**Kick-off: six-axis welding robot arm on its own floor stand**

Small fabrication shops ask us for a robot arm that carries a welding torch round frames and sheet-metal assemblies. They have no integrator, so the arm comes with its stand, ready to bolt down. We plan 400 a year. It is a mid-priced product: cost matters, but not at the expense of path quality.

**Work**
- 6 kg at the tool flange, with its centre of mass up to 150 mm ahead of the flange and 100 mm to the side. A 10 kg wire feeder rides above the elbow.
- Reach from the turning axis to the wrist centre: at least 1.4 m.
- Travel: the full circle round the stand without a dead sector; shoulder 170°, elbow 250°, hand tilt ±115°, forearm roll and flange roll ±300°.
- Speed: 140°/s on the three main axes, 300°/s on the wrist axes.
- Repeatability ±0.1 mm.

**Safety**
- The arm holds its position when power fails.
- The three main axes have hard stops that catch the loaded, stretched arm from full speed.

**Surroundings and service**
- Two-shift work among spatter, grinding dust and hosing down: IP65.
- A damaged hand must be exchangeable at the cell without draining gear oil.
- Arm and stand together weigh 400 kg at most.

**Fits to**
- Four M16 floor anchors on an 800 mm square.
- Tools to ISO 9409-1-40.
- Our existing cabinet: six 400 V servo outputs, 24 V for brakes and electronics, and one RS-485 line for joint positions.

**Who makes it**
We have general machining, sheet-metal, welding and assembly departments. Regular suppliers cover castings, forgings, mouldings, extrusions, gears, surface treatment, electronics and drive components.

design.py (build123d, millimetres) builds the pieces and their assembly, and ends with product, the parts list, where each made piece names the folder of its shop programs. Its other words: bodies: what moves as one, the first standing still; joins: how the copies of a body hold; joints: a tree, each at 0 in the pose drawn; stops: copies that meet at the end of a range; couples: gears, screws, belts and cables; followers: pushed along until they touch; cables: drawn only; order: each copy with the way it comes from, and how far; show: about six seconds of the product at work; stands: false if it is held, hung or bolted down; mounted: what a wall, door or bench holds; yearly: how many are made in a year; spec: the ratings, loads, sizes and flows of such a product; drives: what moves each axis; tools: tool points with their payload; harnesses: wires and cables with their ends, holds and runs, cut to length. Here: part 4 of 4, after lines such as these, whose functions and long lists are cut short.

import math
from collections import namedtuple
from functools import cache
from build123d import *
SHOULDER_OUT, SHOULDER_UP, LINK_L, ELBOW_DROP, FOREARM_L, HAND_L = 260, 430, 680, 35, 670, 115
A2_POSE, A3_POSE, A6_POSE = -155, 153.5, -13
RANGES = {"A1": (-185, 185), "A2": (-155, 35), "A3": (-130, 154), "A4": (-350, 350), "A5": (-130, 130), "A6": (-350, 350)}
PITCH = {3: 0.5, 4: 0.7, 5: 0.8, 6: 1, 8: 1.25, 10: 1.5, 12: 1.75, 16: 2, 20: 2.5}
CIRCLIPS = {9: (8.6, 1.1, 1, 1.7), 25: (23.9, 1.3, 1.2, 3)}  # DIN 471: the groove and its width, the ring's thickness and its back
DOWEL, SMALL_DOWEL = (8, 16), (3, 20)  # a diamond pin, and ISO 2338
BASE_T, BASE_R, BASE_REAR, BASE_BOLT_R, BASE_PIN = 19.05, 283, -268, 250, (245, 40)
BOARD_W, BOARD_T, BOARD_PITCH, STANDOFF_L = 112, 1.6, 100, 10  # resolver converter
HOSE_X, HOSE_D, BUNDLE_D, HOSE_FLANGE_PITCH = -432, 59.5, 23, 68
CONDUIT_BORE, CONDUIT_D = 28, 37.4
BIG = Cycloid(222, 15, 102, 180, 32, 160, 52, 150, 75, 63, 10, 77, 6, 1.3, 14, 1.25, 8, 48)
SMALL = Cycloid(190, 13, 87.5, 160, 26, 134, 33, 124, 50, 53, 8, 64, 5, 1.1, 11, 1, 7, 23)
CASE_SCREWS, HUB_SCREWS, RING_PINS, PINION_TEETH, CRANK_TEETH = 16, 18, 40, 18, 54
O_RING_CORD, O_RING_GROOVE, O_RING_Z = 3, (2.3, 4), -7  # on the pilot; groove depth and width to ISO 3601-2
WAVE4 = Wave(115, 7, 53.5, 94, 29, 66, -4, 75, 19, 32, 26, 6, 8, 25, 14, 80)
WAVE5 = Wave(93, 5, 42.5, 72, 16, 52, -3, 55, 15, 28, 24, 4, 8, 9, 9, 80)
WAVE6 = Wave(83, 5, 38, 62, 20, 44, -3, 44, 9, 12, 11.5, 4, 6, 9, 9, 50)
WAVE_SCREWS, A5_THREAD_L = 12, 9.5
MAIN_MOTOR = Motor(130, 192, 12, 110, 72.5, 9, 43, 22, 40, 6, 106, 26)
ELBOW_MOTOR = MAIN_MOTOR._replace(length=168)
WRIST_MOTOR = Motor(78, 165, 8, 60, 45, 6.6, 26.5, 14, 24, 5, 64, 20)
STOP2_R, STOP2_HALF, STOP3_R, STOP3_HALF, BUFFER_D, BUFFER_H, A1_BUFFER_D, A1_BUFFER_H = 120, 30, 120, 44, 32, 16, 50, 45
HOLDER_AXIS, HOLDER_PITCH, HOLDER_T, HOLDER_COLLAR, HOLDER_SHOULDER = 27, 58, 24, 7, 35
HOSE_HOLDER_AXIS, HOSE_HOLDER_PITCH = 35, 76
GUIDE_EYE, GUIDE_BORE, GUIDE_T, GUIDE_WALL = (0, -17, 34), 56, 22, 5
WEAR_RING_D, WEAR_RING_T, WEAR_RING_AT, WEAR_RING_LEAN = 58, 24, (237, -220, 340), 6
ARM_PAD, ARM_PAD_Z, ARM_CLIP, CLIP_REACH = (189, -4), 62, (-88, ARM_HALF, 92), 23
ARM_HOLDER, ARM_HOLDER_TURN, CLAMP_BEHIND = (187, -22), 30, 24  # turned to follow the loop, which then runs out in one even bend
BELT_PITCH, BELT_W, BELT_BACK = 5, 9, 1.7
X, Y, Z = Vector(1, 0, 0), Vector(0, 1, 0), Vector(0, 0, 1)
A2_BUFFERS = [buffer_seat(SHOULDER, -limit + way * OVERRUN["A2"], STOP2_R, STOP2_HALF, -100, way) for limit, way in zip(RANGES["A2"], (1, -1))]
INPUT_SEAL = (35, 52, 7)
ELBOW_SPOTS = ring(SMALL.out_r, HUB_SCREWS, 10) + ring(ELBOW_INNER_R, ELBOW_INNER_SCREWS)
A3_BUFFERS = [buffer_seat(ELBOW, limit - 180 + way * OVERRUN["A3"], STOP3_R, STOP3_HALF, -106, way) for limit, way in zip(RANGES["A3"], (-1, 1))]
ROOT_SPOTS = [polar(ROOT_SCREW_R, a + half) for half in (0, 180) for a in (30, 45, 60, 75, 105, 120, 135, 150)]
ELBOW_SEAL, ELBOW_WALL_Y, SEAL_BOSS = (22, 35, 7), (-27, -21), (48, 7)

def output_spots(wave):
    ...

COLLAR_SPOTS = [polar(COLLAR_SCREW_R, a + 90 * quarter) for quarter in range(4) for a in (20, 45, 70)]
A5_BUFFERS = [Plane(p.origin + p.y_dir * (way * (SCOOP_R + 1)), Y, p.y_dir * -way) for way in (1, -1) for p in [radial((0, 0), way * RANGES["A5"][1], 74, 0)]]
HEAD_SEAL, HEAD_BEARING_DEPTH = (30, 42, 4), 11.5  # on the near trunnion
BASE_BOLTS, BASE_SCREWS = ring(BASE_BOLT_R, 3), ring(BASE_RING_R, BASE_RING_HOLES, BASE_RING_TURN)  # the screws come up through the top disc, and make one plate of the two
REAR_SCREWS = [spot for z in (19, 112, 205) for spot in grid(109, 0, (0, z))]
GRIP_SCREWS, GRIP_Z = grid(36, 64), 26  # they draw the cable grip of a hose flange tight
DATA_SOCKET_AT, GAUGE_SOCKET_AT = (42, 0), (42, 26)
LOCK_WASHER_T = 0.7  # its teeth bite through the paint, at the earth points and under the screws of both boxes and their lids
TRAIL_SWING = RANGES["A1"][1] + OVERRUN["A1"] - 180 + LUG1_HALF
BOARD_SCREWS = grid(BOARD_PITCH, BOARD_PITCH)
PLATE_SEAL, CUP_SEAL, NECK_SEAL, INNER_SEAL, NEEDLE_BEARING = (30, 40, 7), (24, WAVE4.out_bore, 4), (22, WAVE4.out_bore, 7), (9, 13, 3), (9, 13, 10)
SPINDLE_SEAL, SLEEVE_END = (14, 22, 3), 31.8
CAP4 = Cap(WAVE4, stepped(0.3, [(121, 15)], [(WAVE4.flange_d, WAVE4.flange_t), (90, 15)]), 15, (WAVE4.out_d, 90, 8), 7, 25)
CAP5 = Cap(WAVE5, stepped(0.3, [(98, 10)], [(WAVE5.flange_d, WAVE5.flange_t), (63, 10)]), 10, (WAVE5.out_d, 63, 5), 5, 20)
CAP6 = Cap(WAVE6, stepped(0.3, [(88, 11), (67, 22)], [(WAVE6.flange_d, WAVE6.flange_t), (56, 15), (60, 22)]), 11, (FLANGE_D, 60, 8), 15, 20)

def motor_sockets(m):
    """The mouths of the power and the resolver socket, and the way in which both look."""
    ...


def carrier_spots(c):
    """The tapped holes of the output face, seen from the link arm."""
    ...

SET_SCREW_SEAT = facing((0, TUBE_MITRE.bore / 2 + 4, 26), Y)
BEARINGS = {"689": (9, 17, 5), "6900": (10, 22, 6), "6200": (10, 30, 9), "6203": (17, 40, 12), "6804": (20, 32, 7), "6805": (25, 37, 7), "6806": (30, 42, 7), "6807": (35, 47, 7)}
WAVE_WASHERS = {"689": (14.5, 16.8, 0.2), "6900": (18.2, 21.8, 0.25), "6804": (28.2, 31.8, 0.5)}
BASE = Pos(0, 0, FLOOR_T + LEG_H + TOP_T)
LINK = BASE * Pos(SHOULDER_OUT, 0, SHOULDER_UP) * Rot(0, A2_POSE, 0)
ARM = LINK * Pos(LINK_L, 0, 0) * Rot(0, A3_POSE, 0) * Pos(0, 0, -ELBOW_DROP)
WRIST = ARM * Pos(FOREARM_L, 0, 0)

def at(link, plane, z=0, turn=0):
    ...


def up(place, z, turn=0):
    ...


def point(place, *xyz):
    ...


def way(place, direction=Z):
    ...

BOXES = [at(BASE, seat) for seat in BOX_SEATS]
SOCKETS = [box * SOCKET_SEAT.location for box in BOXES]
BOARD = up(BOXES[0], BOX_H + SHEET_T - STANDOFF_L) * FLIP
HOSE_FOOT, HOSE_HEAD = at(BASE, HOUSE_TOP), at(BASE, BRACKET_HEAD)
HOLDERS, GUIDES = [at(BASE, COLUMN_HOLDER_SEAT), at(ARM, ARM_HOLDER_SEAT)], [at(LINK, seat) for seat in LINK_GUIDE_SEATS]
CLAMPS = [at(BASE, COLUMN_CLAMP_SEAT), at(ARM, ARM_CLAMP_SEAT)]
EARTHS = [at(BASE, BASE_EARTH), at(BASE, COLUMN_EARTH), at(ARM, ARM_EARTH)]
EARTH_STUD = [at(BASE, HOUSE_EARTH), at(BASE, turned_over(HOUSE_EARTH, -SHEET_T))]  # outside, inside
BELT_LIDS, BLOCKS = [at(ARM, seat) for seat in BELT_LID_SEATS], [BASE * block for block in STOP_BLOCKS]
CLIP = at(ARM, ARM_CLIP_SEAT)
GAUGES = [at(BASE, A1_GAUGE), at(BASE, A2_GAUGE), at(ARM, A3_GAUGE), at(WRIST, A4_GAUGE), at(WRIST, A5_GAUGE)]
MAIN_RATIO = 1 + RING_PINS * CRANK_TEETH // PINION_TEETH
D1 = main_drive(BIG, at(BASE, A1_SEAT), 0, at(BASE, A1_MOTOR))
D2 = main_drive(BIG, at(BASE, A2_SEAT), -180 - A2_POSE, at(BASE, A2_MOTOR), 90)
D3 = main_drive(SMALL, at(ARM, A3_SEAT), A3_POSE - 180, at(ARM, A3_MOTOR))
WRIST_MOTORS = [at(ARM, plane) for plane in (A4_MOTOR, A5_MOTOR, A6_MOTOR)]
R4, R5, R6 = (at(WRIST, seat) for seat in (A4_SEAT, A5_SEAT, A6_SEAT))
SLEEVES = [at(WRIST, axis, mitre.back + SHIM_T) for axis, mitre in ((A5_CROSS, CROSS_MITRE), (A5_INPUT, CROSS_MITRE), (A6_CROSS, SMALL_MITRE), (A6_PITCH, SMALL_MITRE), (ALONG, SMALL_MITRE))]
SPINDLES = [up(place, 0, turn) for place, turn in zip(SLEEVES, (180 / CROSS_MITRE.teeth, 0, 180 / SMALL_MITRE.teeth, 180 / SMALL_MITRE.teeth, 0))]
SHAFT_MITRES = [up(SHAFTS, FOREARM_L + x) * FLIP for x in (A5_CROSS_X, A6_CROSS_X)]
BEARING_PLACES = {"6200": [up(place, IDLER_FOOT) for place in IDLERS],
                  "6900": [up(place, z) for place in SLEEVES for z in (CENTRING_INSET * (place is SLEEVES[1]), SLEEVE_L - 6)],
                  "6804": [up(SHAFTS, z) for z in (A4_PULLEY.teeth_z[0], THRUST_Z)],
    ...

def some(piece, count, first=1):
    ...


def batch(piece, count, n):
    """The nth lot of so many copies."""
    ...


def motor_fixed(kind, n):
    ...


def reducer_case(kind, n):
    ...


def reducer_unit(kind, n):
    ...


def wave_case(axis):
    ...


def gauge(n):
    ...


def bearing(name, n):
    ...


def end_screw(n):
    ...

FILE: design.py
def oil_plug(n):
    return [f"Plug sealing ring-{n}", f"Oil plug-{n}"]


def earth(n):
    return [f"Lock washer-{n}", f"Earth screw-{n}"]


SPACER_COPIES = ["Bearing spacer-1", "Short bearing spacer-1", *some("Bearing spacer", 3, 2)]


def on_spindle(n):
    return [f"Small key-{n}", f"Shim ring-{n}", SPACER_COPIES[n - 1], *batch("Inner ring 6900", 2, n), *end_screw(n)]


def spindle(n):
    return [f"Pulley shaft-{n}", f"Pulley flange-{n}", *on_spindle(n)]


def hinge(name, on, place, moves=None, direction=Z, **more):
    return {"name": name, "type": "hinge", "on": on, "moves": moves or name, "at": place.position, "axis": way(place, direction), **more}


MAIN_AXES = [("A1", "Main", 1, D1, "column", "base", 1), ("A2", "Main", 2, D2, "column", "link arm", 1), ("A3", "Elbow", 1, D3, "arm", "link arm", -1)]
POSE = {"A2": A2_POSE, "A3": A3_POSE, "A6": A6_POSE}
TRAVEL = {axis: [end - POSE.get(axis, 0) for end in ends] for axis, ends in RANGES.items()}
HOME = {"A2": -90 - A2_POSE, "A3": 90 - A3_POSE}

bodies = {
    "base": [],
    "trailing stop": ["Trailing ring-1", "Trailing dog-1"],
    "column": ["Rotating column-1", "Hose bracket-1", *some("Bracket screw", 4), "Hose holder-1", *some("Hose holder screw", 2), "Conduit holder-1", "Cable clamp-1",
               *batch("Holder screw", 2, 1), *earth(2), *reducer_case("Main", 1), *reducer_case("Main", 2), *some("A1 case screw", CASE_SCREWS), *some("Case dowel", 2),
               *some("A2 case screw", CASE_SCREWS), *motor_fixed("Main", 1), *motor_fixed("Main", 2), *some("Motor screw", 8), *some("Main input seal", 2),
               *some("Stop buffer", 2), *oil_plug(1), *oil_plug(2), *oil_plug(3), *some("Main O-ring", 2), *gauge(1), *gauge(2)],
    "link arm": ["Link arm-1", "Main reducer carrier-2", "Carrier drain plug-2", "Elbow reducer carrier-1", *some("Hub dowel", 2, 2), *some("Conduit guide", 2), *some("Guide screw", 4),
                 *(copy for part in ("washer", "screw") for copy in some(f"A2 hub {part}", HUB_SCREWS) + some(f"A3 hub {part}", len(ELBOW_SPOTS)))],
    "arm": ["Arm-1", *reducer_case("Elbow", 1), *some("A3 case screw", CASE_SCREWS), "Case dowel-3", *motor_fixed("Elbow", 1), *batch("Motor screw", 4, 3), "Elbow input seal-1", "Elbow O-ring-1",
            *some("Stop buffer", 2, 3), *oil_plug(4), *oil_plug(5), *gauge(3), "Conduit holder-2", "Cable clamp-2", "Cable clip-1", "Clip screw-1", *batch("Holder screw", 2, 2), *earth(3),
            *(copy for n in (1, 2, 3) for copy in motor_fixed("Wrist", n)), *some("Wrist motor screw", 12), *some("Arm belt", 2), *some("Belt lid", 2), *some("Belt lid screw", 8), "Outer ring 6807-1",
            "Wrist root-1", *some("Root screw", len(ROOT_SPOTS)), "Bearing plate-1", *some("Bearing plate screw", 4), *some("End washer", 3, 7), *some("End screw", 3, 7), "Outer ring 6805-1",
            "Plate seal-1", *wave_case("A4"), "Wrist dowel-2", *some("Wrist oil plug", 2)],
    "wrist": ["Wrist housing-1", "Wrist neck-1", *some("Collar screw", len(COLLAR_SPOTS)), "Wrist dowel-1", "Near wrist cover-1", "Far wrist cover-1", *some("Cover screw", 14), *gauge(4), *gauge(5),
              "A4 flexspline-1", "Cup seal-1", "Neck seal-1", "A5 flexspline-1", *some("A4 output screw", 8),
              *some("A5 output screw", 8), "Wide bearing sleeve-1", "Centring sleeve-1", *some("Bearing sleeve", 2), *batch("Sleeve screw", 4, 4), *some("Sleeve screw", 8),
              "A5 wrist belt-1", "A6 wrist belt-1", *some("Outer ring 6900", 8), *some("Snap ring", 4), *some("Wave washer 6900", 4), *some("Spindle seal", 4), *some("Outer ring 6203", 2), "Outer ring 689-2", "Wave washer 689-1",
              "Inner ring 6806-1", *some("Wrist buffer", 2), *some("Wrist oil plug", 2, 3), *some("Idler post", 2), *some("Inner ring 6200", 2), *some("End washer", 2, 10), *some("Idler screw", 2)],
    "head": ["Swing head-1", *wave_case("A5"), *wave_case("A6"), "Wrist dowel-3", "Bearing sleeve-3", *batch("Sleeve screw", 4, 3), *batch("Outer ring 6900", 2, 5), "Snap ring-5", "Wave washer 6900-5",
             "Outer ring 6806-1", "Head seal-1", "Wrist oil plug-5"],
    "flange": ["Tool flange-1", "A6 flexspline-1", *some("A6 output screw", 6)],
    "A4 shaft": ["A4 stub shaft-1", "A4 key-1", "A4 wave generator-1", *some("Large circlip", 2), "Inner ring 6805-1",
                 "A4 shaft-1", "Tube key-1", "A4 pulley-1", "Inner ring 6807-1", "Outer ring 6804-1"],
    "A4 rotor": ["Wrist motor rotor-1", "Motor pulley-1", "Pulley washer-1", "Pulley screw-1"],
    "A5 input": [*spindle(2), "Hub spacer-1", "A5 wave generator-1"],
    "A5 idler": ["Outer ring 6200-1"],
    "A5 cross shaft": [*spindle(1), "Cross mitre gear-1"],
    "A5 shaft": ["A5 stub shaft-1", "A5 key-1", "Hollow mitre gear-1", "Gear set screw-1", *some("Inner ring 6203", 2), "Outer ring 689-1", "Needle bearing-1", *some("Inner shaft seal", 2),
                 "A5 shaft-1", "Tube key-2", "A5 pulley-1", "Inner ring 6804-1", "Outer ring 6804-2", "Wave washer 6804-1"],
    "A5 rotor": ["Wrist motor rotor-2", "Motor pulley-2", "Pulley washer-2", "Pulley screw-2"],
    "A6 input": ["A6 input shaft-1", *on_spindle(5), "Small mitre gear-4", "Small key-6", "A6 wave generator-1", *end_screw(6)],
    "A6 idler": ["Outer ring 6200-2"],
    "A6 pitch shaft": [*spindle(4), "Small mitre gear-3"],
    "A6 cross shaft": [*spindle(3), "Small mitre gear-2"],
    "A6 shaft": ["A6 stub shaft-1", "Small key-7", "Small mitre gear-1", "Small circlip-1", *some("Inner ring 689", 2), "A6 shaft-1", "Coupling-1", "Inner ring 6804-2", "Wrist motor rotor-3"],
}
joints = [
    hinge("A1", "base", D1.case, "column", range=TRAVEL["A1"], after=HOME),
    hinge("trailing stop", "base", up(BASE, 1.5 * BASE_T), range=[-TRAIL_SWING, TRAIL_SWING]),
    hinge("A2", "column", D2.case, "link arm", -Z, range=TRAVEL["A2"], after={"A3": -A3_POSE}),
    hinge("A3", "link arm", D3.case, "arm", -Z, range=TRAVEL["A3"], after={"A2": HOME["A2"]}),
    hinge("A4", "arm", R4, "wrist", range=TRAVEL["A4"]),
    hinge("A5", "wrist", R5, "head", range=TRAVEL["A5"], after={"A3": HOME["A3"]}),
    hinge("A6", "head", R6, "flange", range=TRAVEL["A6"]),
    hinge("A4 shaft", "arm", BEARING_PLACES["6805"][0]), hinge("A4 rotor", "arm", WRIST_MOTORS[0]),
    hinge("A5 input", "wrist", SLEEVES[1]), hinge("A5 cross shaft", "wrist", SLEEVES[0]), hinge("A5 shaft", "wrist", BEARING_PLACES["6203"][1]), hinge("A5 rotor", "arm", WRIST_MOTORS[1]),
    hinge("A6 input", "head", SLEEVES[4]), hinge("A6 pitch shaft", "head", SLEEVES[3]), hinge("A6 cross shaft", "wrist", SLEEVES[2]), hinge("A6 shaft", "wrist", BEARING_PLACES["689"][1]),
    hinge("A5 idler", "wrist", BEARING_PLACES["6200"][0]), hinge("A6 idler", "wrist", BEARING_PLACES["6200"][1]),
]
followers = [{"joint": "trailing stop", "between": ["Trailing dog-1", "Rotating column-1"], "pushed": True}]
stops = [{"joint": "trailing stop", "at": hand * TRAIL_SWING, "between": ["Trailing dog-1", f"A1 buffer-{n}"]} for n, hand in ((1, -1), (2, 1))]
# Each wrist train is counted from the link that carries it. In truth A4 also turns A5 and A6 a little, and A5 turns A6; the controller takes that out
couples = [
    {"follows": "A4 shaft", "drive": "A4", "ratio": -WAVE4.ratio, "between": ["A4 wave generator-1", "A4 flexspline-1"], "unit": True},
    {"follows": "A4 rotor", "drive": "A4 shaft", "between": ["Motor pulley-1", "A4 pulley-1"], "belt": "Arm belt-1"},
    {"follows": "A5 input", "drive": "A5", "ratio": WAVE5.ratio + 1, "between": ["A5 wave generator-1", "A5 circular spline-1"], "unit": True},
    {"follows": "A5 cross shaft", "drive": "A5 input", "between": ["Pulley shaft-1", "Pulley shaft-2"], "belt": "A5 wrist belt-1"},
    {"follows": "A5 shaft", "drive": "A5 cross shaft", "ratio": 1, "between": ["Hollow mitre gear-1", "Cross mitre gear-1"]},
    {"follows": "A5 rotor", "drive": "A5 shaft", "between": ["Motor pulley-2", "A5 pulley-1"], "belt": "Arm belt-2"},
    {"follows": "A6 input", "drive": "A6", "ratio": -WAVE6.ratio, "between": ["A6 wave generator-1", "A6 flexspline-1"], "unit": True},
    {"follows": "A6 pitch shaft", "drive": "A6 input", "ratio": -1, "between": ["Small mitre gear-3", "Small mitre gear-4"]},
    {"follows": "A6 cross shaft", "drive": "A6 pitch shaft", "between": ["Pulley shaft-3", "Pulley shaft-4"], "belt": "A6 wrist belt-1"},
    {"follows": "A6 shaft", "drive": "A6 cross shaft", "ratio": 1, "between": ["Small mitre gear-1", "Small mitre gear-2"]},
    {"follows": "A5 idler", "drive": "A5 input", "between": ["Outer ring 6200-1", "Pulley shaft-2"], "belt": "A5 wrist belt-1", "crossed": True},  # on the belt's back
    {"follows": "A6 idler", "drive": "A6 cross shaft", "between": ["Outer ring 6200-2", "Pulley shaft-3"], "belt": "A6 wrist belt-1", "crossed": True},  # likewise
]
for axis, kind, n, drive, case_body, carrier_body, sense in MAIN_AXES:
    bodies[f"{axis} rotor"] = [f"{kind} motor rotor-{n}", f"{kind} pinion-{n}", f"Pinion sealing ring-{axis[1]}", f"{kind} pinion screw-{n}"]
    joints.append(hinge(f"{axis} rotor", case_body, drive.motor))
    cranks, driven = batch(f"{kind} reducer crank", 3, n), f"{kind} reducer {'carrier' if axis == 'A2' else 'case'}-{n}"
    for k, (copy, place) in enumerate(zip(cranks, drive.cranks), 1):
        bodies[f"{axis} crank {k}"] = [copy]
        joints.append(hinge(f"{axis} crank {k}", carrier_body, place))
        couples.append({"follows": f"{axis} crank {k}", "drive": axis, "ratio": sense * RING_PINS, "between": [copy, driven], "unit": True})
    for k, (copy, place) in enumerate(zip(batch(f"{kind} reducer disc", 2, n), drive.discs), 1):
        bodies[f"{axis} disc {k}"] = [copy]
        joints.append(hinge(f"{axis} disc {k}", f"{axis} crank 1", Pos(drive.cranks[0].position - drive.carrier.position) * place))
        couples.append({"follows": f"{axis} disc {k}", "drive": f"{axis} crank 1", "ratio": -1, "between": [copy, cranks[0]], "unit": True})
    couples.append({"follows": f"{axis} rotor", "drive": f"{axis} crank 1", "ratio": -MAIN_RATIO / RING_PINS, "between": [f"{kind} pinion-{n}", cranks[0]]})

SLEEVE_COPIES = ["Wide bearing sleeve-1", "Centring sleeve-1", *some("Bearing sleeve", 3)]
# Screws go in with thread locker; wrist covers, neck, bearing plate, seal caps, sleeves, boxes and lids are set in liquid sealant. Neither is listed as a join
joins = [
    *([leg, plate, "weld"] for leg in some("Leg", 6) for plate in ("Floor plate-1", "Top disc-1")), ["Trailing dog-1", "Trailing ring-1", "weld"],  # MAG
    ["Housing wall-1", "Connection housing-1", "weld"], *([end, "Housing floor-1", "weld"] for end in ("Front plate-1", "Rear frame-1")),  # all round, and tight
    *([sheet, wall, "weld"] for sheet in ("Front plate-1", "Rear frame-1", "Housing floor-1") for wall in ("Connection housing-1", "Housing wall-1")),
    *([nut, sheet, "press"] for nuts, sheet in (  # clinched: the sheet flows into their grooves
        (some("Standoff", 4), "Converter lid-1"), (batch("Box nut", 4, 1) + some("Hose flange nut", 4), "Connection housing-1"),
        (batch("Box nut", 4, 2), "Housing wall-1"), (some("Rear cover nut", len(REAR_SCREWS)), "Rear frame-1")) for nut in nuts),
    *([pin, seat, "press"] for pins, seat in (
        (["Locating pin-1", "Flattened pin-1"], "Top disc-1"), (["Hub dowel-1"], "Base plate-1"), (some("Hub dowel", 2, 2), "Link arm-1"), (some("Case dowel", 2), "Rotating column-1"),
        (["Case dowel-3"], "Arm-1"), (["Wrist dowel-1"], "Wrist neck-1"), (["Wrist dowel-2"], "Wrist root-1"), (["Wrist dowel-3"], "Swing head-1")) for pin in pins),
    *([seal, seat, "press"] for seals, seat in (
        (some("Main input seal", 2), "Rotating column-1"), (["Elbow input seal-1"], "Arm-1"), (["Plate seal-1"], "Bearing plate-1"), (["Cup seal-1", "Neck seal-1"], "A4 flexspline-1"),
        (some("Inner shaft seal", 2), "A5 stub shaft-1"), (["Head seal-1"], "Swing head-1")) for seal in seals),
    *([f"{axis} lip seal-1", f"{axis} seal cap-1", "press"] for axis in ("A4", "A5", "A6")),
    *([seal, sleeve, "press"] for seal, sleeve in zip(some("Spindle seal", 4), SLEEVE_COPIES)),
    *([f"Pulley flange-{n}", f"Pulley shaft-{n}", "press"] for n in (1, 2, 3, 4)),  # the pulley's face holds it square
    *([hub, shaft, "press"] for hub, shaft in (  # m5 and M7, so transition fits in truth; keys, shoulders, circlips and washers hold what carries load
        ("Small mitre gear-1", "A6 stub shaft-1"), ("Hollow mitre gear-1", "A5 stub shaft-1"), ("A4 wave generator-1", "A4 stub shaft-1"),
        ("A4 pulley-1", "A4 shaft-1"), ("A5 pulley-1", "A5 shaft-1"), ("Inner ring 6805-1", "A4 stub shaft-1"), ("Inner ring 6807-1", "A4 pulley-1"),
        ("Inner ring 6804-1", "A5 shaft-1"), ("Inner ring 6804-2", "Coupling-1"), ("Outer ring 6806-1", "Swing head-1"), ("Needle bearing-1", "A5 stub shaft-1"),
        ("Inner ring 689-1", "A6 stub shaft-1"), ("Inner ring 689-2", "A6 stub shaft-1"),
        *zip(some("Outer ring 6900", 10)[::2], SLEEVE_COPIES))),
    *([clip, f"{axis} stub shaft-1", "snap"] for clip, axis in (("Large circlip-1", "A4"), ("Large circlip-2", "A4"), ("Small circlip-1", "A6"))),
    *([snap_ring, sleeve, "snap"] for snap_ring, sleeve in zip(some("Snap ring", 5), SLEEVE_COPIES)),
    # Retaining compound: two thin outer rings that turn, which a second tight seat would preload, and the A6 tube on its motor's spline
    ["Outer ring 6804-1", "A4 pulley-1", "glue"], ["Outer ring 689-1", "Hollow mitre gear-1", "glue"], ["A6 shaft-1", "Coupling-1", "glue"],
]


# ================================================================ order of assembly
def put(copies, source=None, travel=60):
    step = {"put": [copies] if isinstance(copies, str) else list(copies)}
    return step if source is None else {**step, "from": source, "travel": travel}


def in_turn(copies, source, travel=60):
    return [put(copy, source, travel) for copy in copies]


def group(name, *steps):
    return {"group": name, "steps": list(steps)}


def motor_steps(axis, kind, n, drive, lot):
    back = way(drive.motor, -Z)
    return [group(f"{axis} motor", put([*motor_fixed(kind, n), f"{kind} motor rotor-{n}"]), *in_turn([f"{kind} pinion-{n}", f"Pinion sealing ring-{lot}", f"{kind} pinion screw-{n}"], -back, 90)),
            put(f"@{axis} motor", back, 260), put(batch("Motor screw", 4, lot), back, 220)]


def reducer_steps(axis, kind, n, out, travel):
    return [group(f"{axis} reducer", put(reducer_unit(kind, n)), put(f"{kind} O-ring-{n}", -out, 50), *([put(f"Carrier drain plug-{n}", out)] if kind == "Main" else [])),
            put(f"Case dowel-{axis[1]}", out, 90), put(f"@{axis} reducer", out, travel), put(some(f"{axis} case screw", CASE_SCREWS), out, 90)]


def gauge_steps(n):
    return in_turn(gauge(n), way(GAUGES[n - 1]))

def holder_steps(n):
    return in_turn([f"Conduit holder-{n}", batch("Holder screw", 2, n)], way(HOLDERS[n - 1]), 110)


def spindle_group(n, shaft, gear=None):
    out, across = way(SPINDLES[n - 1]), way(SPINDLES[n - 1], X)
    inside = [SPACER_COPIES[n - 1], f"Wave washer 6900-{n}", bearing("6900", 2 * n), *([f"Spindle seal-{n}"] if n < 5 else []), shaft]
    return group(f"spindle {n}", put(SLEEVE_COPIES[n - 1]), *in_turn([bearing("6900", 2 * n - 1), f"Snap ring-{n}"], -out), *in_turn(inside, out),
                 put(f"Pulley flange-{n}", out, 10) if n < 5 else put("Small key-6", across, 10),
                 *in_turn(["Hub spacer-1"] * (n == 2) + [f"Shim ring-{n}"], -out), {"put": [f"Small key-{n}"], "path": [across * 3, out * -20]}, *in_turn([gear, *end_screw(n)] if gear else [], -out))


def wave_unit(axis):
    return [f"{axis} {part}-1" for part in ("circular spline", "crossed roller bearing", "flexspline")]


def cap_steps(axis, out, dowel=0):
    return in_turn([f"{axis} seal cap-1", *([f"Wrist dowel-{dowel}"] if dowel else []), f"{axis} lip seal-1", some(f"{axis} cap screw", WAVE_SCREWS)], out)


AHEAD, ABOVE = way(ARM, X), way(ARM)
wrist_steps = [
    put("Wrist housing-1"), *(put(f"Wrist buffer-{n}", way(at(WRIST, seat)), 30) for n, seat in enumerate(A5_BUFFERS, 1)), put(some("Wrist oil plug", 2, 3), ABOVE), put("Wave washer 689-1", -AHEAD, 100),
    group("neck", put("A5 stub shaft-1"), *in_turn(["Needle bearing-1", "Inner shaft seal-1"], -AHEAD), *in_turn(["Inner shaft seal-2", bearing("6203", 1), bearing("6203", 2)], AHEAD),
          put("A5 key-1", Y, 20), *in_turn(["Wrist neck-1", "Wrist dowel-1", "Hollow mitre gear-1"], AHEAD), put("Gear set screw-1", way(SHAFT_MITRES[0], Y), 20),
          group("A6 stub", put("A6 stub shaft-1"), put(bearing("689", 1), -AHEAD, 200), put("Small key-7", Y, 10), *in_turn(["Small mitre gear-1", "Small circlip-1", bearing("689", 2)], AHEAD)),
          put("@A6 stub", AHEAD, 210)),
    put("@neck", -AHEAD, 100), put(some("Collar screw", len(COLLAR_SPOTS)), -AHEAD),
    group("root", put("Wrist root-1"), put("Wrist oil plug-1", ABOVE), put("Wrist oil plug-2", -ABOVE), put(wave_unit("A4"), AHEAD), *cap_steps("A4", AHEAD, 2),
          put("Neck seal-1", AHEAD), put("Cup seal-1", -AHEAD)),
    put("@root", -AHEAD, 160), put(some("A4 output screw", 8), -AHEAD, 100),
    group("A4 stub", put("Bearing plate-1"), *in_turn(["Plate seal-1", "A4 stub shaft-1"], AHEAD), *in_turn([bearing("6805", 1), "Large circlip-1", some("End washer", 3, 7), some("End screw", 3, 7)], -AHEAD),
          put("A4 key-1", Y, 10), *in_turn(["A4 wave generator-1", "Large circlip-2"], AHEAD)),
    put("@A4 stub", -AHEAD, 150), put(some("Bearing plate screw", 4), -AHEAD),
    group("head", put("Swing head-1"), put("Wrist oil plug-5", ABOVE), *in_turn([bearing("6806", 1), "Head seal-1"], -Y),
          spindle_group(5, "A6 input shaft-1", "Small mitre gear-4"), put("@spindle 5", AHEAD, 100), put(batch("Sleeve screw", 4, 3), AHEAD),
          *in_turn(["A6 wave generator-1", *end_screw(6)], AHEAD),
          group("A6 gear", put(wave_unit("A6")), put("Tool flange-1", AHEAD), put(some("A6 output screw", 6), -AHEAD)), put("@A6 gear", AHEAD), *cap_steps("A6", AHEAD, 3),
          put([*wave_unit("A5"), "A5 wave generator-1"], Y), *cap_steps("A5", Y)),
    put("@head", AHEAD, 120),
    spindle_group(2, "Pulley shaft-2"), put("@spindle 2", Y), put(some("A5 output screw", 8), Y), *in_turn(end_screw(2), -Y, 90),  # the sleeve centres the head before it is screwed tight
    spindle_group(1, "Pulley shaft-1", "Cross mitre gear-1"), put("@spindle 1", Y), put(batch("Sleeve screw", 4, 4), Y),
    spindle_group(3, "Pulley shaft-3", "Small mitre gear-2"), put("@spindle 3", -Y),
    spindle_group(4, "Pulley shaft-4", "Small mitre gear-3"), put("@spindle 4", -Y), put(some("Sleeve screw", 8), -Y),
    {"put": ["A5 wrist belt-1", "A6 wrist belt-1"], "in_place": "threaded"},  # endless, and laid slack over the flanges
    *(step for n, out in ((1, Y), (2, -Y)) for step in in_turn([f"Idler post-{n}", bearing("6200", n), f"End washer-{9 + n}", f"Idler screw-{n}"], out)),
    put("Near wrist cover-1", -Y), put(batch("Cover screw", 7, 1), -Y), put("Far wrist cover-1", Y), put(batch("Cover screw", 7, 2), Y), *gauge_steps(4), *gauge_steps(5),
]
shaft_steps = [  # pressed together on the bench; the whole slides in through the A6 motor's hole
    put("A4 pulley-1"), put(bearing("6807", 1), AHEAD), put(bearing("6804", 1), -AHEAD), group("A4 tube", put("A4 shaft-1"), put("Tube key-1", Y, 10)), put("@A4 tube", AHEAD),
    put("A5 shaft-1", AHEAD, 530), put("Tube key-2", Y, 30), *in_turn(["A5 pulley-1", "Wave washer 6804-1"], -AHEAD),
    group("A6 tube", put("Coupling-1"), put(bearing("6804", 2), AHEAD), put("A6 shaft-1", AHEAD)), put("@A6 tube", -AHEAD, 490),
]
order = [
    put("Floor plate-1"), put(some("Leg", 6), Z), put("Top disc-1", Z), put(["Locating pin-1", "Flattened pin-1"], Z), *(put(some(f"Anchor {part}", 4), Z) for part in ("stud", "washer", "nut")),
    group("turntable", put("Rotating column-1"), put("Main input seal-1", Z, 300), *reducer_steps("A1", "Main", 1, -Z, 120),
          group("base plate", put("Base plate-1"), put("Mastering post-1", Z), group("trailing stop", put("Trailing ring-1"), put("Trailing dog-1", Z)),
                *in_turn(["Hub dowel-1", "Slide washer-1", "@trailing stop", *earth(1)], Z),
                *(step for n, block in enumerate(BLOCKS, 1) for step in (group(f"stop {n}", put(f"Stop block-{n}"), put(f"A1 buffer-{n}", way(block, Y))), put(f"@stop {n}", Z, 150))),
                put(some("Stop block screw", 4), Z, 100)),
          put("@base plate", -Z, 150), put(some("A1 hub screw", HUB_SCREWS), -Z)),
    put("@turntable", Z),
    *({"put": [f"Base {part}-{n}"], "path": [Z * 62, Vector(spot) * 0.3]} for part in ("washer", "bolt") for n, spot in enumerate(BASE_BOLTS, 1)),
    put(some("Base nut", 3), -Z), *({"put": [f"Base screw-{n}"], "path": [Z * -60, Y * -y, X * 500]} for n, (_, y) in enumerate(BASE_SCREWS, 1)),
    *in_turn(oil_plug(1) + earth(2), Z, 150), *motor_steps("A1", "Main", 1, D1, 1), *gauge_steps(1), *gauge_steps(2), *in_turn(oil_plug(2) + oil_plug(3), Y),
    *holder_steps(1), put("Cable clamp-1", Z),
    put("Hose bracket-1", Z, 300), put(some("Bracket screw", 4), -X), *in_turn(["Hose holder-1", some("Hose holder screw", 2)], X),
    put("Tray-1", Z), put(some("Tray washer", 2), Z), put(some("Tray screw", 2), Z),
    group("connection housing", put("Connection housing-1"), put(batch("Box nut", 4, 1), Y, 20), put(some("Hose flange nut", 4), -Z, 20), put("Front plate-1", X), put("Housing floor-1", Y, 140),
          group("rear frame", put("Rear frame-1"), put(some("Rear cover nut", len(REAR_SCREWS)), X, 20)), put("@rear frame", -X),
          group("far wall", put("Housing wall-1"), put(batch("Box nut", 4, 2), -Y, 20)), put("@far wall", Y),
          *in_turn(["Lock washer-5", "Earth stud-1"], -X), *in_turn(["Lock washer-4", "Earth nut-1"], X),
          put("Hose flange-1", Z), put(some("Hose flange screw", 4) + some("Grip screw", 4), Z)),
    put("@connection housing", Z), put(some("Housing washer", 4), Z), put(some("Housing screw", 4), Z), put(some("Housing nut", 4), -Z),
    *(step for n, box, out in ((1, "Converter", -Y), (2, "Connector", Y)) for step in in_turn([f"{box} box-1", batch("Box washer", 4, n), batch("Box screw", 4, n)], out, 100)),
    *(put(copies, way(socket)) for kind, socket in zip(("Data", "Power"), SOCKETS) for copies in (f"{kind} socket-1", some(f"{kind} socket screw", 4))), put("Gauge socket-1", way(SOCKETS[0])),
    put("Main input seal-2", Y), *reducer_steps("A2", "Main", 2, -Y, 130), *motor_steps("A2", "Main", 2, D2, 2),
    *(put(f"Stop buffer-{n}", seat.z_dir, 20) for n, seat in enumerate(A2_BUFFERS, 1)),
    group("link arm", put("Link arm-1"), put(some("Hub dowel", 2, 2), Y)), put("@link arm", -Y, 220), *(put(some(f"A2 hub {part}", HUB_SCREWS), -Y, 170) for part in ("washer", "screw")),
    group("arm", put("Arm-1"), put("Elbow input seal-1", -Y, 90), *reducer_steps("A3", "Elbow", 1, -Y, 100),
          *(put(f"Stop buffer-{n}", way(at(ARM, seat)), 20) for n, seat in enumerate(A3_BUFFERS, 3)), *gauge_steps(3), *in_turn(oil_plug(4), ABOVE), *in_turn(oil_plug(5), -ABOVE)),
    put("@arm", Y, 100), *(put(some(f"A3 hub {part}", len(ELBOW_SPOTS)), -Y, 150) for part in ("washer", "screw")),
    put("Conduit guide-1", -Y, 110), {"put": ["Conduit guide-2"], "path": [way(LINK, X) * 30, Y * -110]}, put(some("Guide screw", 4), -Y, 110),
    *holder_steps(2), put("Cable clamp-2", ABOVE), *in_turn(earth(3), ABOVE),
    put("Cable clip-1", Y), put("Clip screw-1", Y),
    group("wrist", *wrist_steps), put("@wrist", AHEAD, 100), *({"put": batch("Root screw", 8, n), "path": [AHEAD * 30, ABOVE * out]} for n, out in ((1, 60), (2, -60))),
    *motor_steps("A3", "Elbow", 1, D3, 3),
    group("shafts", *shaft_steps), put("@shafts", -AHEAD, 560),
    {"put": some("Arm belt", 2), "in_place": "threaded"},  # endless: laid slack over the shafts' pulleys and held open through the windows while each motor's pulley slides in
    *(step for n in (1, 2) for step in (
        group(f"A{n + 3} motor", put([*motor_fixed("Wrist", n), f"Wrist motor rotor-{n}"]), *(put(f"{part}-{n}", AHEAD) for part in ("Motor pulley", "Pulley washer", "Pulley screw"))),
        put(f"@A{n + 3} motor", -AHEAD), put(batch("Wrist motor screw", 4, n), -AHEAD, 190))),
    put(some("Belt lid", 2), Y, 20), put(some("Belt lid screw", 8), Y, 20),
    put([*motor_fixed("Wrist", 3), "Wrist motor rotor-3"], -AHEAD, 210), put(batch("Wrist motor screw", 4, 3), -AHEAD, 190),
    group("converter", put("Converter lid-1"), put(some("Standoff", 4), -Y), put("Converter board-1", Y), put(some("Board screw", 4), Y)),
    *(step for n, lid, out in ((1, "@converter", -Y), (2, "Connector lid-1", Y)) for step in in_turn([lid, batch("Box washer", 4, n + 2), batch("Lid screw", 4, n)], out)),
    *in_turn(["Rear gasket-1", "Rear cover-1", some("Rear cover screw", len(REAR_SCREWS))], -X, 130),
]


# ================================================================ wiring
# The cabinet, which is left out, holds the main breaker, the fuses of both 24 V rails, the six servo drivers with each motor's overload trip,
# the brakes' output and the stop circuit, which cuts drivers and brakes.
#   3 x 400 V from the drivers, through the power socket:  A1 and A2 5.5 A on 1 mm2; A3 3.5 A on 0.75 mm2; A4 to A6 1.8 A on 0.5 mm2.
#                                                          The screens are clamped all round, in each motor's plug and on the socket's earthed frame
#   24 V for the brakes, in the same cables:               A1 to A3 0.9 A, A4 to A6 0.4 A; without it they hold
#   24 V 0.3 A and RS-485, through the data socket:        the converter board, which makes 9 V and 3.3 V of it, and passes both on to the gauge socket
#   each resolver and winding sensor:                      four twisted pairs in a screen, to a socket of their own on that board; the ninth pin takes the drain wire
#                                                          to the board's screen plane, and a lead of its own takes that to the housing's earth stud
#   protective earth, from the power socket:               housing and base, column, arm, and each motor. The link arm carries nothing electric, and the cables pass it in a closed plastic conduit
def resolver_nets(n):
    return [*(f"{winding}{n}_{end}" for winding in ("EXC", "SIN", "COS") for end in "PN"), f"TEMP{n}", "GND", "SCREEN"]


def motor_nets(n):
    return [f"U{n}", f"V{n}", "PE", f"BRAKE{n}", "BRAKE_0V", f"W{n}"]


DATA_NETS, DATA_COLOURS = ["+24V", "GND", "BUS_A", "BUS_B"], ["red", "blue", "green", "yellow"]
SIGNAL_COLOURS = ["white", "brown", "green", "yellow", "grey", "pink", "blue", "red", "black"]
MOTOR_COLOURS = ["black", "brown", "green-yellow", "white", "blue", "grey"]
Wired = namedtuple("Wired", "case motor place plug mm2 amps brake_amps")
WIRED = [Wired("Main motor case-1", MAIN_MOTOR, D1.motor, "M23", 1, 5.5, 0.9), Wired("Main motor case-2", MAIN_MOTOR, D2.motor, "M23", 1, 5.5, 0.9),
         Wired("Elbow motor case-1", ELBOW_MOTOR, D3.motor, "M23", 0.75, 3.5, 0.9),
         *(Wired(f"Wrist motor case-{n}", WRIST_MOTOR, place, "M17", 0.5, 1.8, 0.4) for n, place in enumerate(WRIST_MOTORS, 1))]


def held(copy, place, sense=1, axis=HOLDER_AXIS):
    return {"by": copy, "at": point(place, 0, 0, axis), "along": way(place, Y * sense)}


def breakout(link, spot, along):
    return {"at": point(link, *spot), "along": way(link, Vector(along).normalized())}


def lug(copy, seat, out):
    return {"on": copy, "by": "ring M6", "at": point(seat, 0, 0, LOCK_WASHER_T), "out": out, "row": way(seat)}


def led(link, *spots):
    return [point(link, *spot) for spot in spots]


ends = {"power": {"on": "Connector box-1", "drawn": "Power socket-1", "by": "heavy-duty 40", "at": point(SOCKETS[1], 0, 0, -12), "out": way(SOCKETS[1], -Z), "amps": 16}}
cables = []
for n, unit in enumerate(WIRED, 1):
    mouths, out = motor_sockets(unit.motor)
    ends[f"board {n}"] = {"board": "Converter board-1", "ref": f"J{n}", "keyed": "by numbered sleeves"}
    for name, pins, mouth in zip(("motor", "resolver"), (6, 9), mouths):
        ends[f"{name} {n}"] = {"on": unit.case, "by": f"{unit.plug} {pins}", "at": point(unit.place, mouth), "out": way(unit.place, out), "row": way(unit.place, Y if out == Z else Z),
                               "keyed": "by numbered sleeves"}
    amps = [unit.amps, unit.amps, 0, unit.brake_amps, unit.brake_amps, unit.amps]
    cables += [{"kind": f"6x{unit.mm2} screened robot cable", "from": "power", "to": f"motor {n}",
                "cores": [[net, str(6 * (n - 1) + pin), str(pin), colour, load] for pin, (net, colour, load) in enumerate(zip(motor_nets(n), MOTOR_COLOURS, amps), 1)]},
               {"kind": "9x0.14 screened twisted-pair robot cable", "from": f"board {n}", "to": f"resolver {n}",
                "cores": [[net, str(pin), str(pin), colour, 0.05] for pin, (net, colour) in enumerate(zip(resolver_nets(n), SIGNAL_COLOURS), 1)]}]
ends |= {"housing earth": lug("Earth stud-1", EARTH_STUD[1], Z), "column earth": lug("Earth screw-2", EARTHS[1], X), "arm earth": lug("Earth screw-3", EARTHS[2], Y)}
# These start at the earth terminals of the socket's frame, here numbered on from its contacts
bonds = [["PE", f"power.{pin}", f"{name} earth.1", "2.5 mm2 flex green-yellow"] for pin, name in enumerate(("housing", "column", "arm"), 37)]

holds = {
    "fan": breakout(BOXES[0], (0, 0, -8), -Z), "trunk": breakout(BASE, (HOSE_X - 4, 0, 205), Z),
    "hose foot": {"by": "Hose flange-1", "at": point(HOSE_FOOT, 0, 0, 19), "along": Z}, "hose head": held("Hose holder-1", HOSE_HEAD, axis=HOSE_HOLDER_AXIS),
    "column clamp": held("Cable clamp-1", CLAMPS[0], -1), "column": held("Conduit holder-1", HOLDERS[0], -1),
    "arm": held("Conduit holder-2", HOLDERS[1]), "arm clamp": held("Cable clamp-2", CLAMPS[1]),
    "motors": {"by": "Cable clip-1", "at": point(CLIP, CLIP_REACH, 0, BUNDLE_D / 2 + 2), "along": -AHEAD},
}
runs = [
    *([f"board {n}", 81 - 2 * (n in (2, 5)), "fan"] for n in range(1, 7)), ["fan", 118, "trunk"],
    {"via": ["power", 210, *led(BOXES[1], (0, 0, 0)), "trunk"], "cover": "ties"}, ["trunk", 58, "hose foot"],
    {"via": ["hose foot", 1040, *led(BASE, (-425, 40, 427), (-370, 170, 540), (-230, 220, 620), (-110, 50, 630)), "hose head"], "cover": "conduit 45"},  # loose and greased in under half its bore
    ["hose head", 415, *led(BASE, (-50, 0, 402), (10, -60, 398), (-30, -165, 350)), "motor 1"], ["hose head", 340, *led(BASE, (-55, -5, 412), (-10, -70, 410), (-45, -150, 385)), "resolver 1"],
    ["hose head", 425, *led(BASE, (-70, 85, 380), (60, 175, 352)), "motor 2"], ["hose head", 455, *led(BASE, (-80, 95, 385), (50, 210, 355)), "resolver 2"],
    {"via": ["hose head", 340, *led(BASE, (-108, -8, 385), (-122, -40, 330), (-150, -62, 265)), "column clamp"], "cover": "braid"},
    {"via": ["column clamp", 140, "column"], "cover": "braid"},
    # One conduit makes both loops. It slides and turns in the guides of the link arm, so that its whole length shares the twist of A2 and A3
    {"via": ["column", 1610, *led(BASE, (100, -226, 210), (180, -230, 240), (238, -234, 324), (234, -226, 402)), point(GUIDES[0], *GUIDE_EYE),
             *led(LINK, (220, -205, -20), (480, -190, 20)), point(GUIDES[1], *GUIDE_EYE),
             *led(LINK, (670, -245, -65), (650, -245, -135), (590, -200, -165), (545, -120, -150)), "arm"], "cover": f"conduit {CONDUIT_BORE}"},
    ["arm", CLAMP_BEHIND, "arm clamp"], {"via": ["arm clamp", 315, *led(ARM, (135, 55, 100), (60, 80, 120)), "motors"], "cover": "braid"},
    ["motors", 265, *led(ARM, (-222, 108, 75)), "motor 3"], ["motors", 275, *led(ARM, (-210, 135, 85)), "resolver 3"],
    ["trunk", 110, "housing earth"], ["hose head", 415, *led(BASE, (-55, 0, 402), (20, -72, 395), (24, -85, 260), (8, -84, 212)), "column earth"], ["arm clamp", 150, *led(ARM, (172, 38, 85), (215, 58, 72)), "arm earth"],
    ["motors", 135, "motor 5"], ["motors", 125, "resolver 5"], ["motors", 305, *led(ARM, (-160, 72, 55), (-128, 68, -45)), "motor 4"],
    *(["motors", length, *led(ARM, (-145, 62, 60)), end] for end, length in (("resolver 4", 250), ("motor 6", 200), ("resolver 6", 172))),
]
RING_WAY = Z.rotate(Axis.Y, WEAR_RING_LEAN)
wear_ring = {"d": WEAR_RING_D, "finish": "black rubber", "through": [["column", point(BASE, RING_WAY * end * WEAR_RING_T / 2 + WEAR_RING_AT), RING_WAY] for end in (-1, 1)]}
harnesses = [
    {"name": "Cable set", "after": "Wrist motor screw-12", "ends": ends, "holds": holds, "runs": runs, "cables": cables, "wires": bonds},
    {"name": "Data leads", "after": "Data socket screw-4",
     "ends": {"socket": {"on": "Converter box-1", "drawn": "Data socket-1", "by": "M23 17", "at": point(SOCKETS[0], *DATA_SOCKET_AT, -12), "out": way(SOCKETS[0], -Z)},
              "board": {"board": "Converter board-1", "ref": "J7"}},
     "runs": [{"via": ["socket", 90, *led(BOXES[0], (-25, 46, 22)), "board"], "cover": "twisted"}],
     "wires": [[net, f"socket.{pin}", f"board.{pin}", f"0.25 mm2 {colour}", 0.3 if pin < 3 else 0.05] for pin, (net, colour) in enumerate(zip(DATA_NETS, DATA_COLOURS), 1)]},
    {"name": "Gauge leads", "after": "Gauge socket-1",
     "ends": {"socket": {"on": "Converter box-1", "drawn": "Gauge socket-1", "by": "M12 4", "at": point(SOCKETS[0], *GAUGE_SOCKET_AT, -10), "out": way(SOCKETS[0], -Z)},
              "board": {"board": "Converter board-1", "ref": "J8"}},
     "runs": [{"via": ["socket", 100, *led(BOXES[0], (-36, 30, 22)), "board"], "cover": "twisted"}],
     "wires": [[net, f"socket.{pin}", f"board.{pin}", f"AWG24 {colour}", 0.05] for pin, (net, colour) in enumerate(zip(DATA_NETS, DATA_COLOURS), 1)]},
    {"name": "Screen lead", "after": "Box screw-4",
     "ends": {"board": {"on": "Board screw-3", "by": "ring M3", "at": point(BOARD, *BOARD_SCREWS[2], BOARD_T), "out": way(BOARD, -X), "row": way(BOARD)},
              "housing": lug("Earth stud-1", EARTH_STUD[1], -Z)},
     "runs": [["board", 230, *led(BOXES[0], (15, 25, 20), (22, 20, -15)), "housing"]], "wires": [["SCREEN>PE", "board.1", "housing.1", "1.5 mm2 flex black"]]},
    {"name": "Earth lead", "after": "Housing screw-4",
     "ends": {"housing": lug("Earth stud-1", EARTH_STUD[0], Vector(0, -0.6, -0.8)), "base": lug("Earth screw-1", EARTHS[0], Vector(-0.6, -0.8, 0))},
     "runs": [["housing", 190, *led(BASE, (-345, -66, 44), (-295, -86, 34)), "base"]], "wires": [["PE", "housing.1", "base.1", "4 mm2 green-yellow"]]},
]

# ================================================================ pieces
ORANGE, BLACK, GREY = "#f0781e paint", "#1a1a1c paint", "#3d4348 paint"
CAST = "aluminium A356"  # the foundry delivers the links solution-treated and aged to T6
PLATE, STEEL, ALLOY = "mild steel S235", "alloy steel 42CrMo4", "aluminium 6061-T6"
MADE = [
    (PLATE, GREY, ["Floor plate", "Leg", "Top disc"]),
    (PLATE, BLACK, ["Base plate", "Trailing ring", "Trailing dog", "Stop block", "Tray", "Connection housing", "Housing wall", "Housing floor", "Front plate", "Rear frame", "Rear cover",
                    "Hose bracket", "Converter lid", "Connector lid"]),
    (PLATE, ORANGE, ["Belt lid"]),
    (CAST, BLACK, ["Converter box", "Connector box"]),
    (CAST, ORANGE, ["Rotating column", "Link arm", "Arm", "Wrist root", "Wrist housing", "Swing head", "Near wrist cover", "Far wrist cover"]),
    (ALLOY, ORANGE, ["Wrist neck", "A4 seal cap", "A5 seal cap", "A6 seal cap", "Gauge cap"]),
    (ALLOY, "aluminium", ["Bearing plate"]),
    ("aluminium 7075-T6", "aluminium", ["Motor pulley", "A4 pulley", "A5 pulley"]),
    ("case-hardening steel 16MnCr5", "steel", ["Main pinion", "Elbow pinion", "A4 stub shaft", "A5 stub shaft", "A6 stub shaft"]),
    (STEEL, "steel", ["A4 shaft", "A5 shaft", "A6 shaft", "Coupling", "Pulley shaft", "A6 input shaft", "Tool flange"]),
    ("free-cutting steel 11SMnPb30", "steel", ["Wide bearing sleeve", "Centring sleeve", "Pulley flange", "Bearing spacer", "Short bearing spacer", "Hub spacer", "Idler post",
                                               "Gauge holder", "Gauge pin", "Short gauge pin"]),
    ("steel C45", "steel", ["Bearing sleeve"]),
    ("free-cutting steel 11SMnPb30", "blackened steel", ["Mastering post"]),
    ("rubber EPDM", "black rubber", ["Rear gasket"]),
    ("acetal (POM)", "black plastic", ["Slide washer"]),
    ("spring steel", "steel", ["Gauge spring"]),
    ("FR4", "green plastic", ["Converter board"]),
]
# Class 8.8, and 12.9 on the reducers and the stop blocks; those of the arm are painted with it.
# On the castings an M10 is tightened to 38 kN and an M8 to 24 kN, which is 175 MPa under the hubs' washers
CAP_SCREWS = {
    "zinc steel": {"Base": "8x30", "Tray": "12x25", "Housing": "8x20", "Rear cover": "5x12", "Earth": "6x10", "Box": "5x12", "Lid": "5x12", "Board": "3x10", "Data socket": "3x10", "Power socket": "4x12",
                   "Bracket": "6x16", "Hose flange": "6x16", "Hose holder": "6x45", "Grip": "4x12", "Holder": "6x45", "Guide": "6x16", "Clip": "6x10", "Motor": "8x25", "Wrist motor": "5x16"},
    "blackened steel": {"A1 case": "10x40", "A1 hub": "10x30", "Stop block": "12x80", "Main pinion": "6x45", "Elbow pinion": "6x70", "Pulley": "5x12", "Bearing plate": "4x18", "A4 output": "6x35",
                        "A5 output": "4x16", "A6 output": "4x20", "Sleeve": "3x10"},
    ORANGE: {"A2 case": "10x40", "A3 case": "8x30", "A2 hub": "10x35", "A3 hub": "8x25", "Root": "6x20", "Collar": "4x20", "Cover": "4x16", "A4 cap": "4x25", "A5 cap": "4x20", "A6 cap": "4x20"},
}


def thread(male, d, z0, z1, spot=(0, 0), fine=0):
    return {"male": male, "d": d, "pitch": fine or PITCH[d], "from": [*spot, z0], "to": [*spot, z1]}


def bought(name, grams, finish="steel", material="steel", **more):
    return {"bought": name, "grams": grams, "finish": finish, "material": material, **more}


def rubber(name, grams, **more):
    return bought(name, grams, "black rubber", "rubber NBR", **more)


pieces = {name: {"folder": name.lower().replace(" ", "_"), "material": material, "finish": finish} for material, finish, names in MADE for name in names}
pieces["Mastering post"]["threads"] = [thread(True, 12, -4, -16)]
pieces["Gauge holder"]["threads"] = [thread(True, 10, -3, -12), thread(True, 12, 8, 16)]
pieces |= {f"{name} screw": {"bought": f"ISO4762 M{size}", "finish": finish} for finish, sizes in CAP_SCREWS.items() for name, size in sizes.items()}
for kind, m, name, grams in (("Main", MAIN_MOTOR, "AC servo motor 400 V 2.5 kW, 8 N m at 3000 rpm, 4500 at most, with 24 V brake, resolver and winding thermistor", (3500, 4600, 2700, 1100, 200, 100)),
                             ("Elbow", ELBOW_MOTOR, "AC servo motor 400 V 1.5 kW, 4.8 N m at 3000 rpm, 4500 at most, with 24 V brake, resolver and winding thermistor", (3000, 3100, 2000, 900, 200, 100)),
                             ("Wrist", WRIST_MOTOR, "AC servo motor 400 V 0.75 kW, 1.3 N m at 5500 rpm, with 24 V brake, resolver and winding thermistor", (1200, 1500, 700, 350, 100, 25))):
    pieces |= {f"{kind} motor {part}": bought(name, g, finish) for part, finish, g in
               zip(("case", "stator", "rotor", "brake", "resolver", "bearing"), ("#232325 paint", "copper", "steel", "blackened steel", "brass", "steel"), grams)}
    pieces[f"{kind} motor rotor"]["threads"] = [thread(False, m.end_screw, m.shaft_l, m.shaft_l - 18)]
for kind, c, name, grams in (("Main", BIG, "cycloidal reducer size 80, 121:1, with main bearings", (4600, 5000, 350, 950, 300, 30)),
                             ("Elbow", SMALL, "cycloidal reducer size 40, 121:1, with main bearings", (3300, 3800, 200, 550, 230, 25))):
    pieces |= {f"{kind} reducer {part}": bought(name, g) for part, g in zip(("case", "carrier", "crank", "disc", "bearing"), grams)}
    pieces[f"{kind} reducer seal"] = rubber(name, grams[-1])
    pieces[f"{kind} reducer carrier"]["threads"] = [thread(False, c.screw, c.out_z, c.out_z - 1.9 * c.screw, spot) for spot in carrier_spots(c)]
    pieces[f"{kind} reducer case"]["finish"] = ORANGE
    pieces[f"{kind} O-ring"] = rubber(f"O-ring {c.pilot_d - 6} x {O_RING_CORD}", 5)
pieces["Main reducer carrier"]["threads"].append(thread(False, 10, BIG.out_z, BIG.out_z - 11, fine=1))
for axis, w, size, grams in (("A4", WAVE4, 25, (750, 600, 300, 150)), ("A5", WAVE5, 20, (300, 230, 120, 55)), ("A6", WAVE6, 17, (250, 130, 90, 45))):
    pieces |= {f"{axis} {part}": bought(f"strain wave reducer size {size}, {w.ratio}:1, with crossed roller bearing", g)
               for part, g in zip(("circular spline", "flexspline", "wave generator", "crossed roller bearing"), grams)}
pieces["A5 flexspline"]["threads"] = [thread(False, 4, WAVE5.out_z, WAVE5.out_z - A5_THREAD_L, spot) for spot in output_spots(WAVE5)]
# The ball bearings in the gear rooms are open, the others sealed and greased for life. Each is bought whole, and drawn as two rings
RING_GRAMS, WIDE_CLEARANCE = {"689": 2, "6804": 9, "6805": 11, "6806": 12, "6807": 14}, ("689", "6804", "6805", "6807")  # thin rings on tight seats are C3
pieces |= {f"{which} ring {name}": bought("ball bearing {}, {} x {} x {}".format(name + " C3" * (name in WIDE_CLEARANCE), *size), RING_GRAMS[name]) if name in RING_GRAMS else {"bought": f"BEARING {name}"}
           for name, size in BEARINGS.items() for which in ("Inner", "Outer")}
pieces |= {f"Wave washer {name}": bought("wave spring washer for ball bearings {} x {} x {}, 2 high when free".format(*size), round((size[1] ** 2 - size[0] ** 2) * size[2] / 160, 2), flexible=True) for name, size in WAVE_WASHERS.items()}
pieces |= {name: rubber("rotary shaft seal {} x {} x {}".format(*size), round((size[1] ** 2 - size[0] ** 2) * size[2] / 900, 1)) for name, size in (
    ("Main input seal", INPUT_SEAL), ("Elbow input seal", ELBOW_SEAL), ("A4 lip seal", CAP4.seal), ("A5 lip seal", CAP5.seal), ("A6 lip seal", CAP6.seal),
    ("Plate seal", PLATE_SEAL), ("Cup seal", CUP_SEAL), ("Neck seal", NECK_SEAL), ("Inner shaft seal", INNER_SEAL), ("Spindle seal", SPINDLE_SEAL), ("Head seal", HEAD_SEAL))}
pieces |= {name: bought("diamond locating pin {} x {}, head 7.9, hardened".format(*DOWEL), 5) for name in ("Case dowel", "Hub dowel")}
pieces["Wrist dowel"] = {"bought": "ISO2338 {}x{}".format(*SMALL_DOWEL)}
pieces |= {name: rubber(f"toothed belt HTD {length}-5M-{BELT_W}", 12) for name, length in (("Arm belt", 340), ("A5 wrist belt", 385), ("A6 wrist belt", 330))}
pieces |= {
    "Anchor stud": {"bought": "ROD M16x40", "finish": "zinc steel"},  # the end of a bonded anchor M16 x 165 that stands out of the concrete
    "Anchor washer": bought("washer DIN 440 M16", 85, "zinc steel"), "Anchor nut": {"bought": "ISO4032 M16"},
    "Base washer": {"bought": "ISO7089 M20"}, "Base bolt": {"bought": "ISO4017 M20x55"}, "Tray washer": {"bought": "ISO7089 M12"}, "Housing washer": {"bought": "ISO7089 M8"},
    "A2 hub washer": {"bought": "ISO7089 M10", "finish": ORANGE}, "A3 hub washer": {"bought": "ISO7089 M8", "finish": ORANGE},  # hardened, 300 HV
    "Locating pin": bought("locating pin DIN 6321 B 20 x 12", 38), "Flattened pin": bought("flattened locating pin DIN 6321 C 20 x 12", 29),
    "Standoff": {"bought": f"STANDOFF M3x{STANDOFF_L}"}, "Pulley washer": bought("washer DIN 440 M5", 4), "Lock washer": bought("serrated lock washer DIN 6798 A 6.4", 0.4, "zinc steel"),
    "Base nut": {"bought": "ISO4032 M20"}, "Housing nut": {"bought": "ISO4032 M8"}, "Earth stud": {"bought": "ISO4762 M6x16", "finish": "zinc steel"}, "Earth nut": {"bought": "ISO4032 M6"},
    "Box washer": bought("serrated lock washer DIN 6798 A 5.3", 0.3, "zinc steel"), "Box nut": {"bought": "CLINCH M5"}, "Rear cover nut": {"bought": "CLINCH M5"}, "Hose flange nut": {"bought": "CLINCH M6"},
    "End screw": {"bought": "ISO7380 M4x10"}, "Idler screw": {"bought": "ISO7380 M4x25"}, "Belt lid screw": {"bought": "ISO7380 M4x8"}, "Gear set screw": {"bought": "ISO4026 M4x4"},
    "End washer": bought("heavy washer DIN 7349 M4, 200 HV", 1.2), "Shim ring": bought("shim ring DIN 988 9 x 15 x 1", 0.9),
    "Pinion sealing ring": bought("copper washer DIN 7603 A 6 x 10", 0.4, "copper", "copper"), "Plug sealing ring": bought("copper washer DIN 7603 A 12 x 16", 1.1, "copper", "copper"),
    "Data socket": bought("flange socket M23, 17 crimp contacts", 90, "chrome"),
    "Gauge socket": bought("panel socket M12, 4 contacts, for the electronic mastering gauge", 22, "chrome", threads=[thread(True, 12, 0, -10, fine=1.5)]),
    "Power socket": bought("heavy-duty bulkhead socket size 16B, 40 crimp contacts and earth, 500 V 16 A", 260, "aluminium", "aluminium"),
    "Hose flange": bought("swivel flange with cable grip for corrugated conduit NW 45", 105, "black plastic", "PA6", threads=[thread(False, 4, GRIP_Z, GRIP_Z - 14, spot) for spot in GRIP_SCREWS]),
    "Hose holder": bought("split swivel holder with cable grip for corrugated conduit NW 45", 80, "black plastic", "PA6"),
    "Conduit holder": bought(f"split holder for corrugated conduit NW {CONDUIT_BORE}", 55, "black plastic", "PA6"),
    "Conduit guide": bought(f"split sliding guide for corrugated conduit NW {CONDUIT_BORE}", 25, "black plastic", "PA6"),
    "Cable clamp": bought(f"band clamp {BUNDLE_D} with rubber lining, on an M8 post", 45, "zinc steel", threads=[thread(True, 8, 0, -10)]),
    "Cable clip": bought(f"P-clip {BUNDLE_D} with rubber lining", 15, "zinc steel"),
    "Stop buffer": rubber(f"stop buffer {BUFFER_D} x {BUFFER_H}, polyurethane 90 Shore A, with M8 stud", 32, threads=[thread(True, 8, 0, -9)]),
    "A1 buffer": rubber(f"stop buffer {A1_BUFFER_D} x {A1_BUFFER_H}, polyurethane 90 Shore A, with M10 stud", 145, threads=[thread(True, 10, 0, -12)]),
    "Wrist buffer": rubber("stop buffer 20 x 4 with M4 stud", 4, threads=[thread(True, 4, 0, -4.5)]),
    "Oil plug": bought("screw plug DIN 908 M12 x 1.5", 14, ORANGE, threads=[thread(True, 12, 0, -12, fine=1.5)]),  # each gear is filled by measure, and drained with its filler open
    **{name: bought("screw plug DIN 906 M10 x 1", 4, finish, threads=[thread(True, 10, 0, -8, fine=1)])  # its taper seals; drawn straight
       for name, finish in (("Wrist oil plug", ORANGE), ("Carrier drain plug", "steel"))},
    "Needle bearing": bought("drawn-cup needle bearing HK 0910, packed with grease between its two seals", 4),
    **{name: bought(f"circlip DIN 471 {d} x {CIRCLIPS[d][2]}", grams, "blackened steel", flexible=True) for name, d, grams in (("Small circlip", 9, 0.3), ("Large circlip", 25, 1.9))},
    "Snap ring": bought("snap ring for bores SB 22, without lugs", 0.9, "blackened steel", flexible=True), "Tube key": bought("parallel key DIN 6885 3 x 3 x 10", 0.7),
    "A4 key": bought("parallel key DIN 6885 6 x 4 x 10", 2), "A5 key": bought("parallel key DIN 6885 5 x 3 x 10", 1), "Small key": bought("parallel key DIN 6885 2 x 2 x 6", 0.2),
    "Hollow mitre gear": bought("hardened mitre gear module 1.5, 24 teeth, bore 17", 60,
                                threads=[{**thread(False, 4, 0, 0), "from": SET_SCREW_SEAT.offset(-0.5).origin, "to": SET_SCREW_SEAT.offset(-4).origin}]),
    "Cross mitre gear": bought("hardened mitre gear module 1.5, 24 teeth, bore 9", 45),
    "Small mitre gear": bought("hardened mitre gear module 1.25, 20 teeth, bore 9", 18),
}

product = {
    "name": "KR 6 arc six-axis robot on its pedestal",
    "yearly": 400,
    "pieces": pieces, "bodies": bodies, "joins": joins, "joints": joints, "couples": couples, "followers": followers, "stops": stops, "order": order, "harnesses": harnesses, "cables": [wear_ring],
    # Torques are the reducers' own, which the motors exceed. At full speed the main motors run at 3,150 rpm and the wrist's at 4,600 to 5,500.
    # The A6 motor turns with A5 as well as with A4
    "drives": [{"joint": axis, "by": [f"{kind} motor stator-{n}", f"{kind} motor rotor-{n}"], "rated": rated, "peak": peak, "speed": speed, "brake": True, **more}
               for axis, kind, n, rated, peak, speed, more in (
                   ("A1", "Main", 1, 784, 1960, 156, {}), ("A2", "Main", 2, 784, 1960, 156, {}), ("A3", "Elbow", 1, 412, 1029, 156, {}),
                   ("A4", "Wrist", 1, 63, 137, 343, {}), ("A5", "Wrist", 2, 34, 74, 362, {"with": "A4"}), ("A6", "Wrist", 3, 16, 34, 659, {"with": "A4"}))],
    "tools": [{"on": "Tool flange-1", "at": point(WRIST, HAND_L, 0, 0), "payload_kg": 6}],
    "stands": False, "mounted": ["Floor plate-1", *some("Anchor stud", 4)],
    "spec": {"grams": 235000 + 112000},  # the robot, and the pedestal by estimate
    "show": [
        {"move": HOME, "seconds": 1.2},
        {"move": {"A1": 50, "A2": 110, "A3": -85, "A5": 65}, "seconds": 1.2},
        {"move": {"A1": -40, "A6": 180}, "seconds": 1.6},
        {"move": {"A1": -70, "A2": 80, "A3": -110, "A4": 180, "A5": -60, "A6": -180}, "seconds": 1.4},
        {"move": {"A1": 0, "A2": 0, "A3": 0, "A4": 0, "A5": 0, "A6": 0}, "seconds": 1.6},
    ],
}
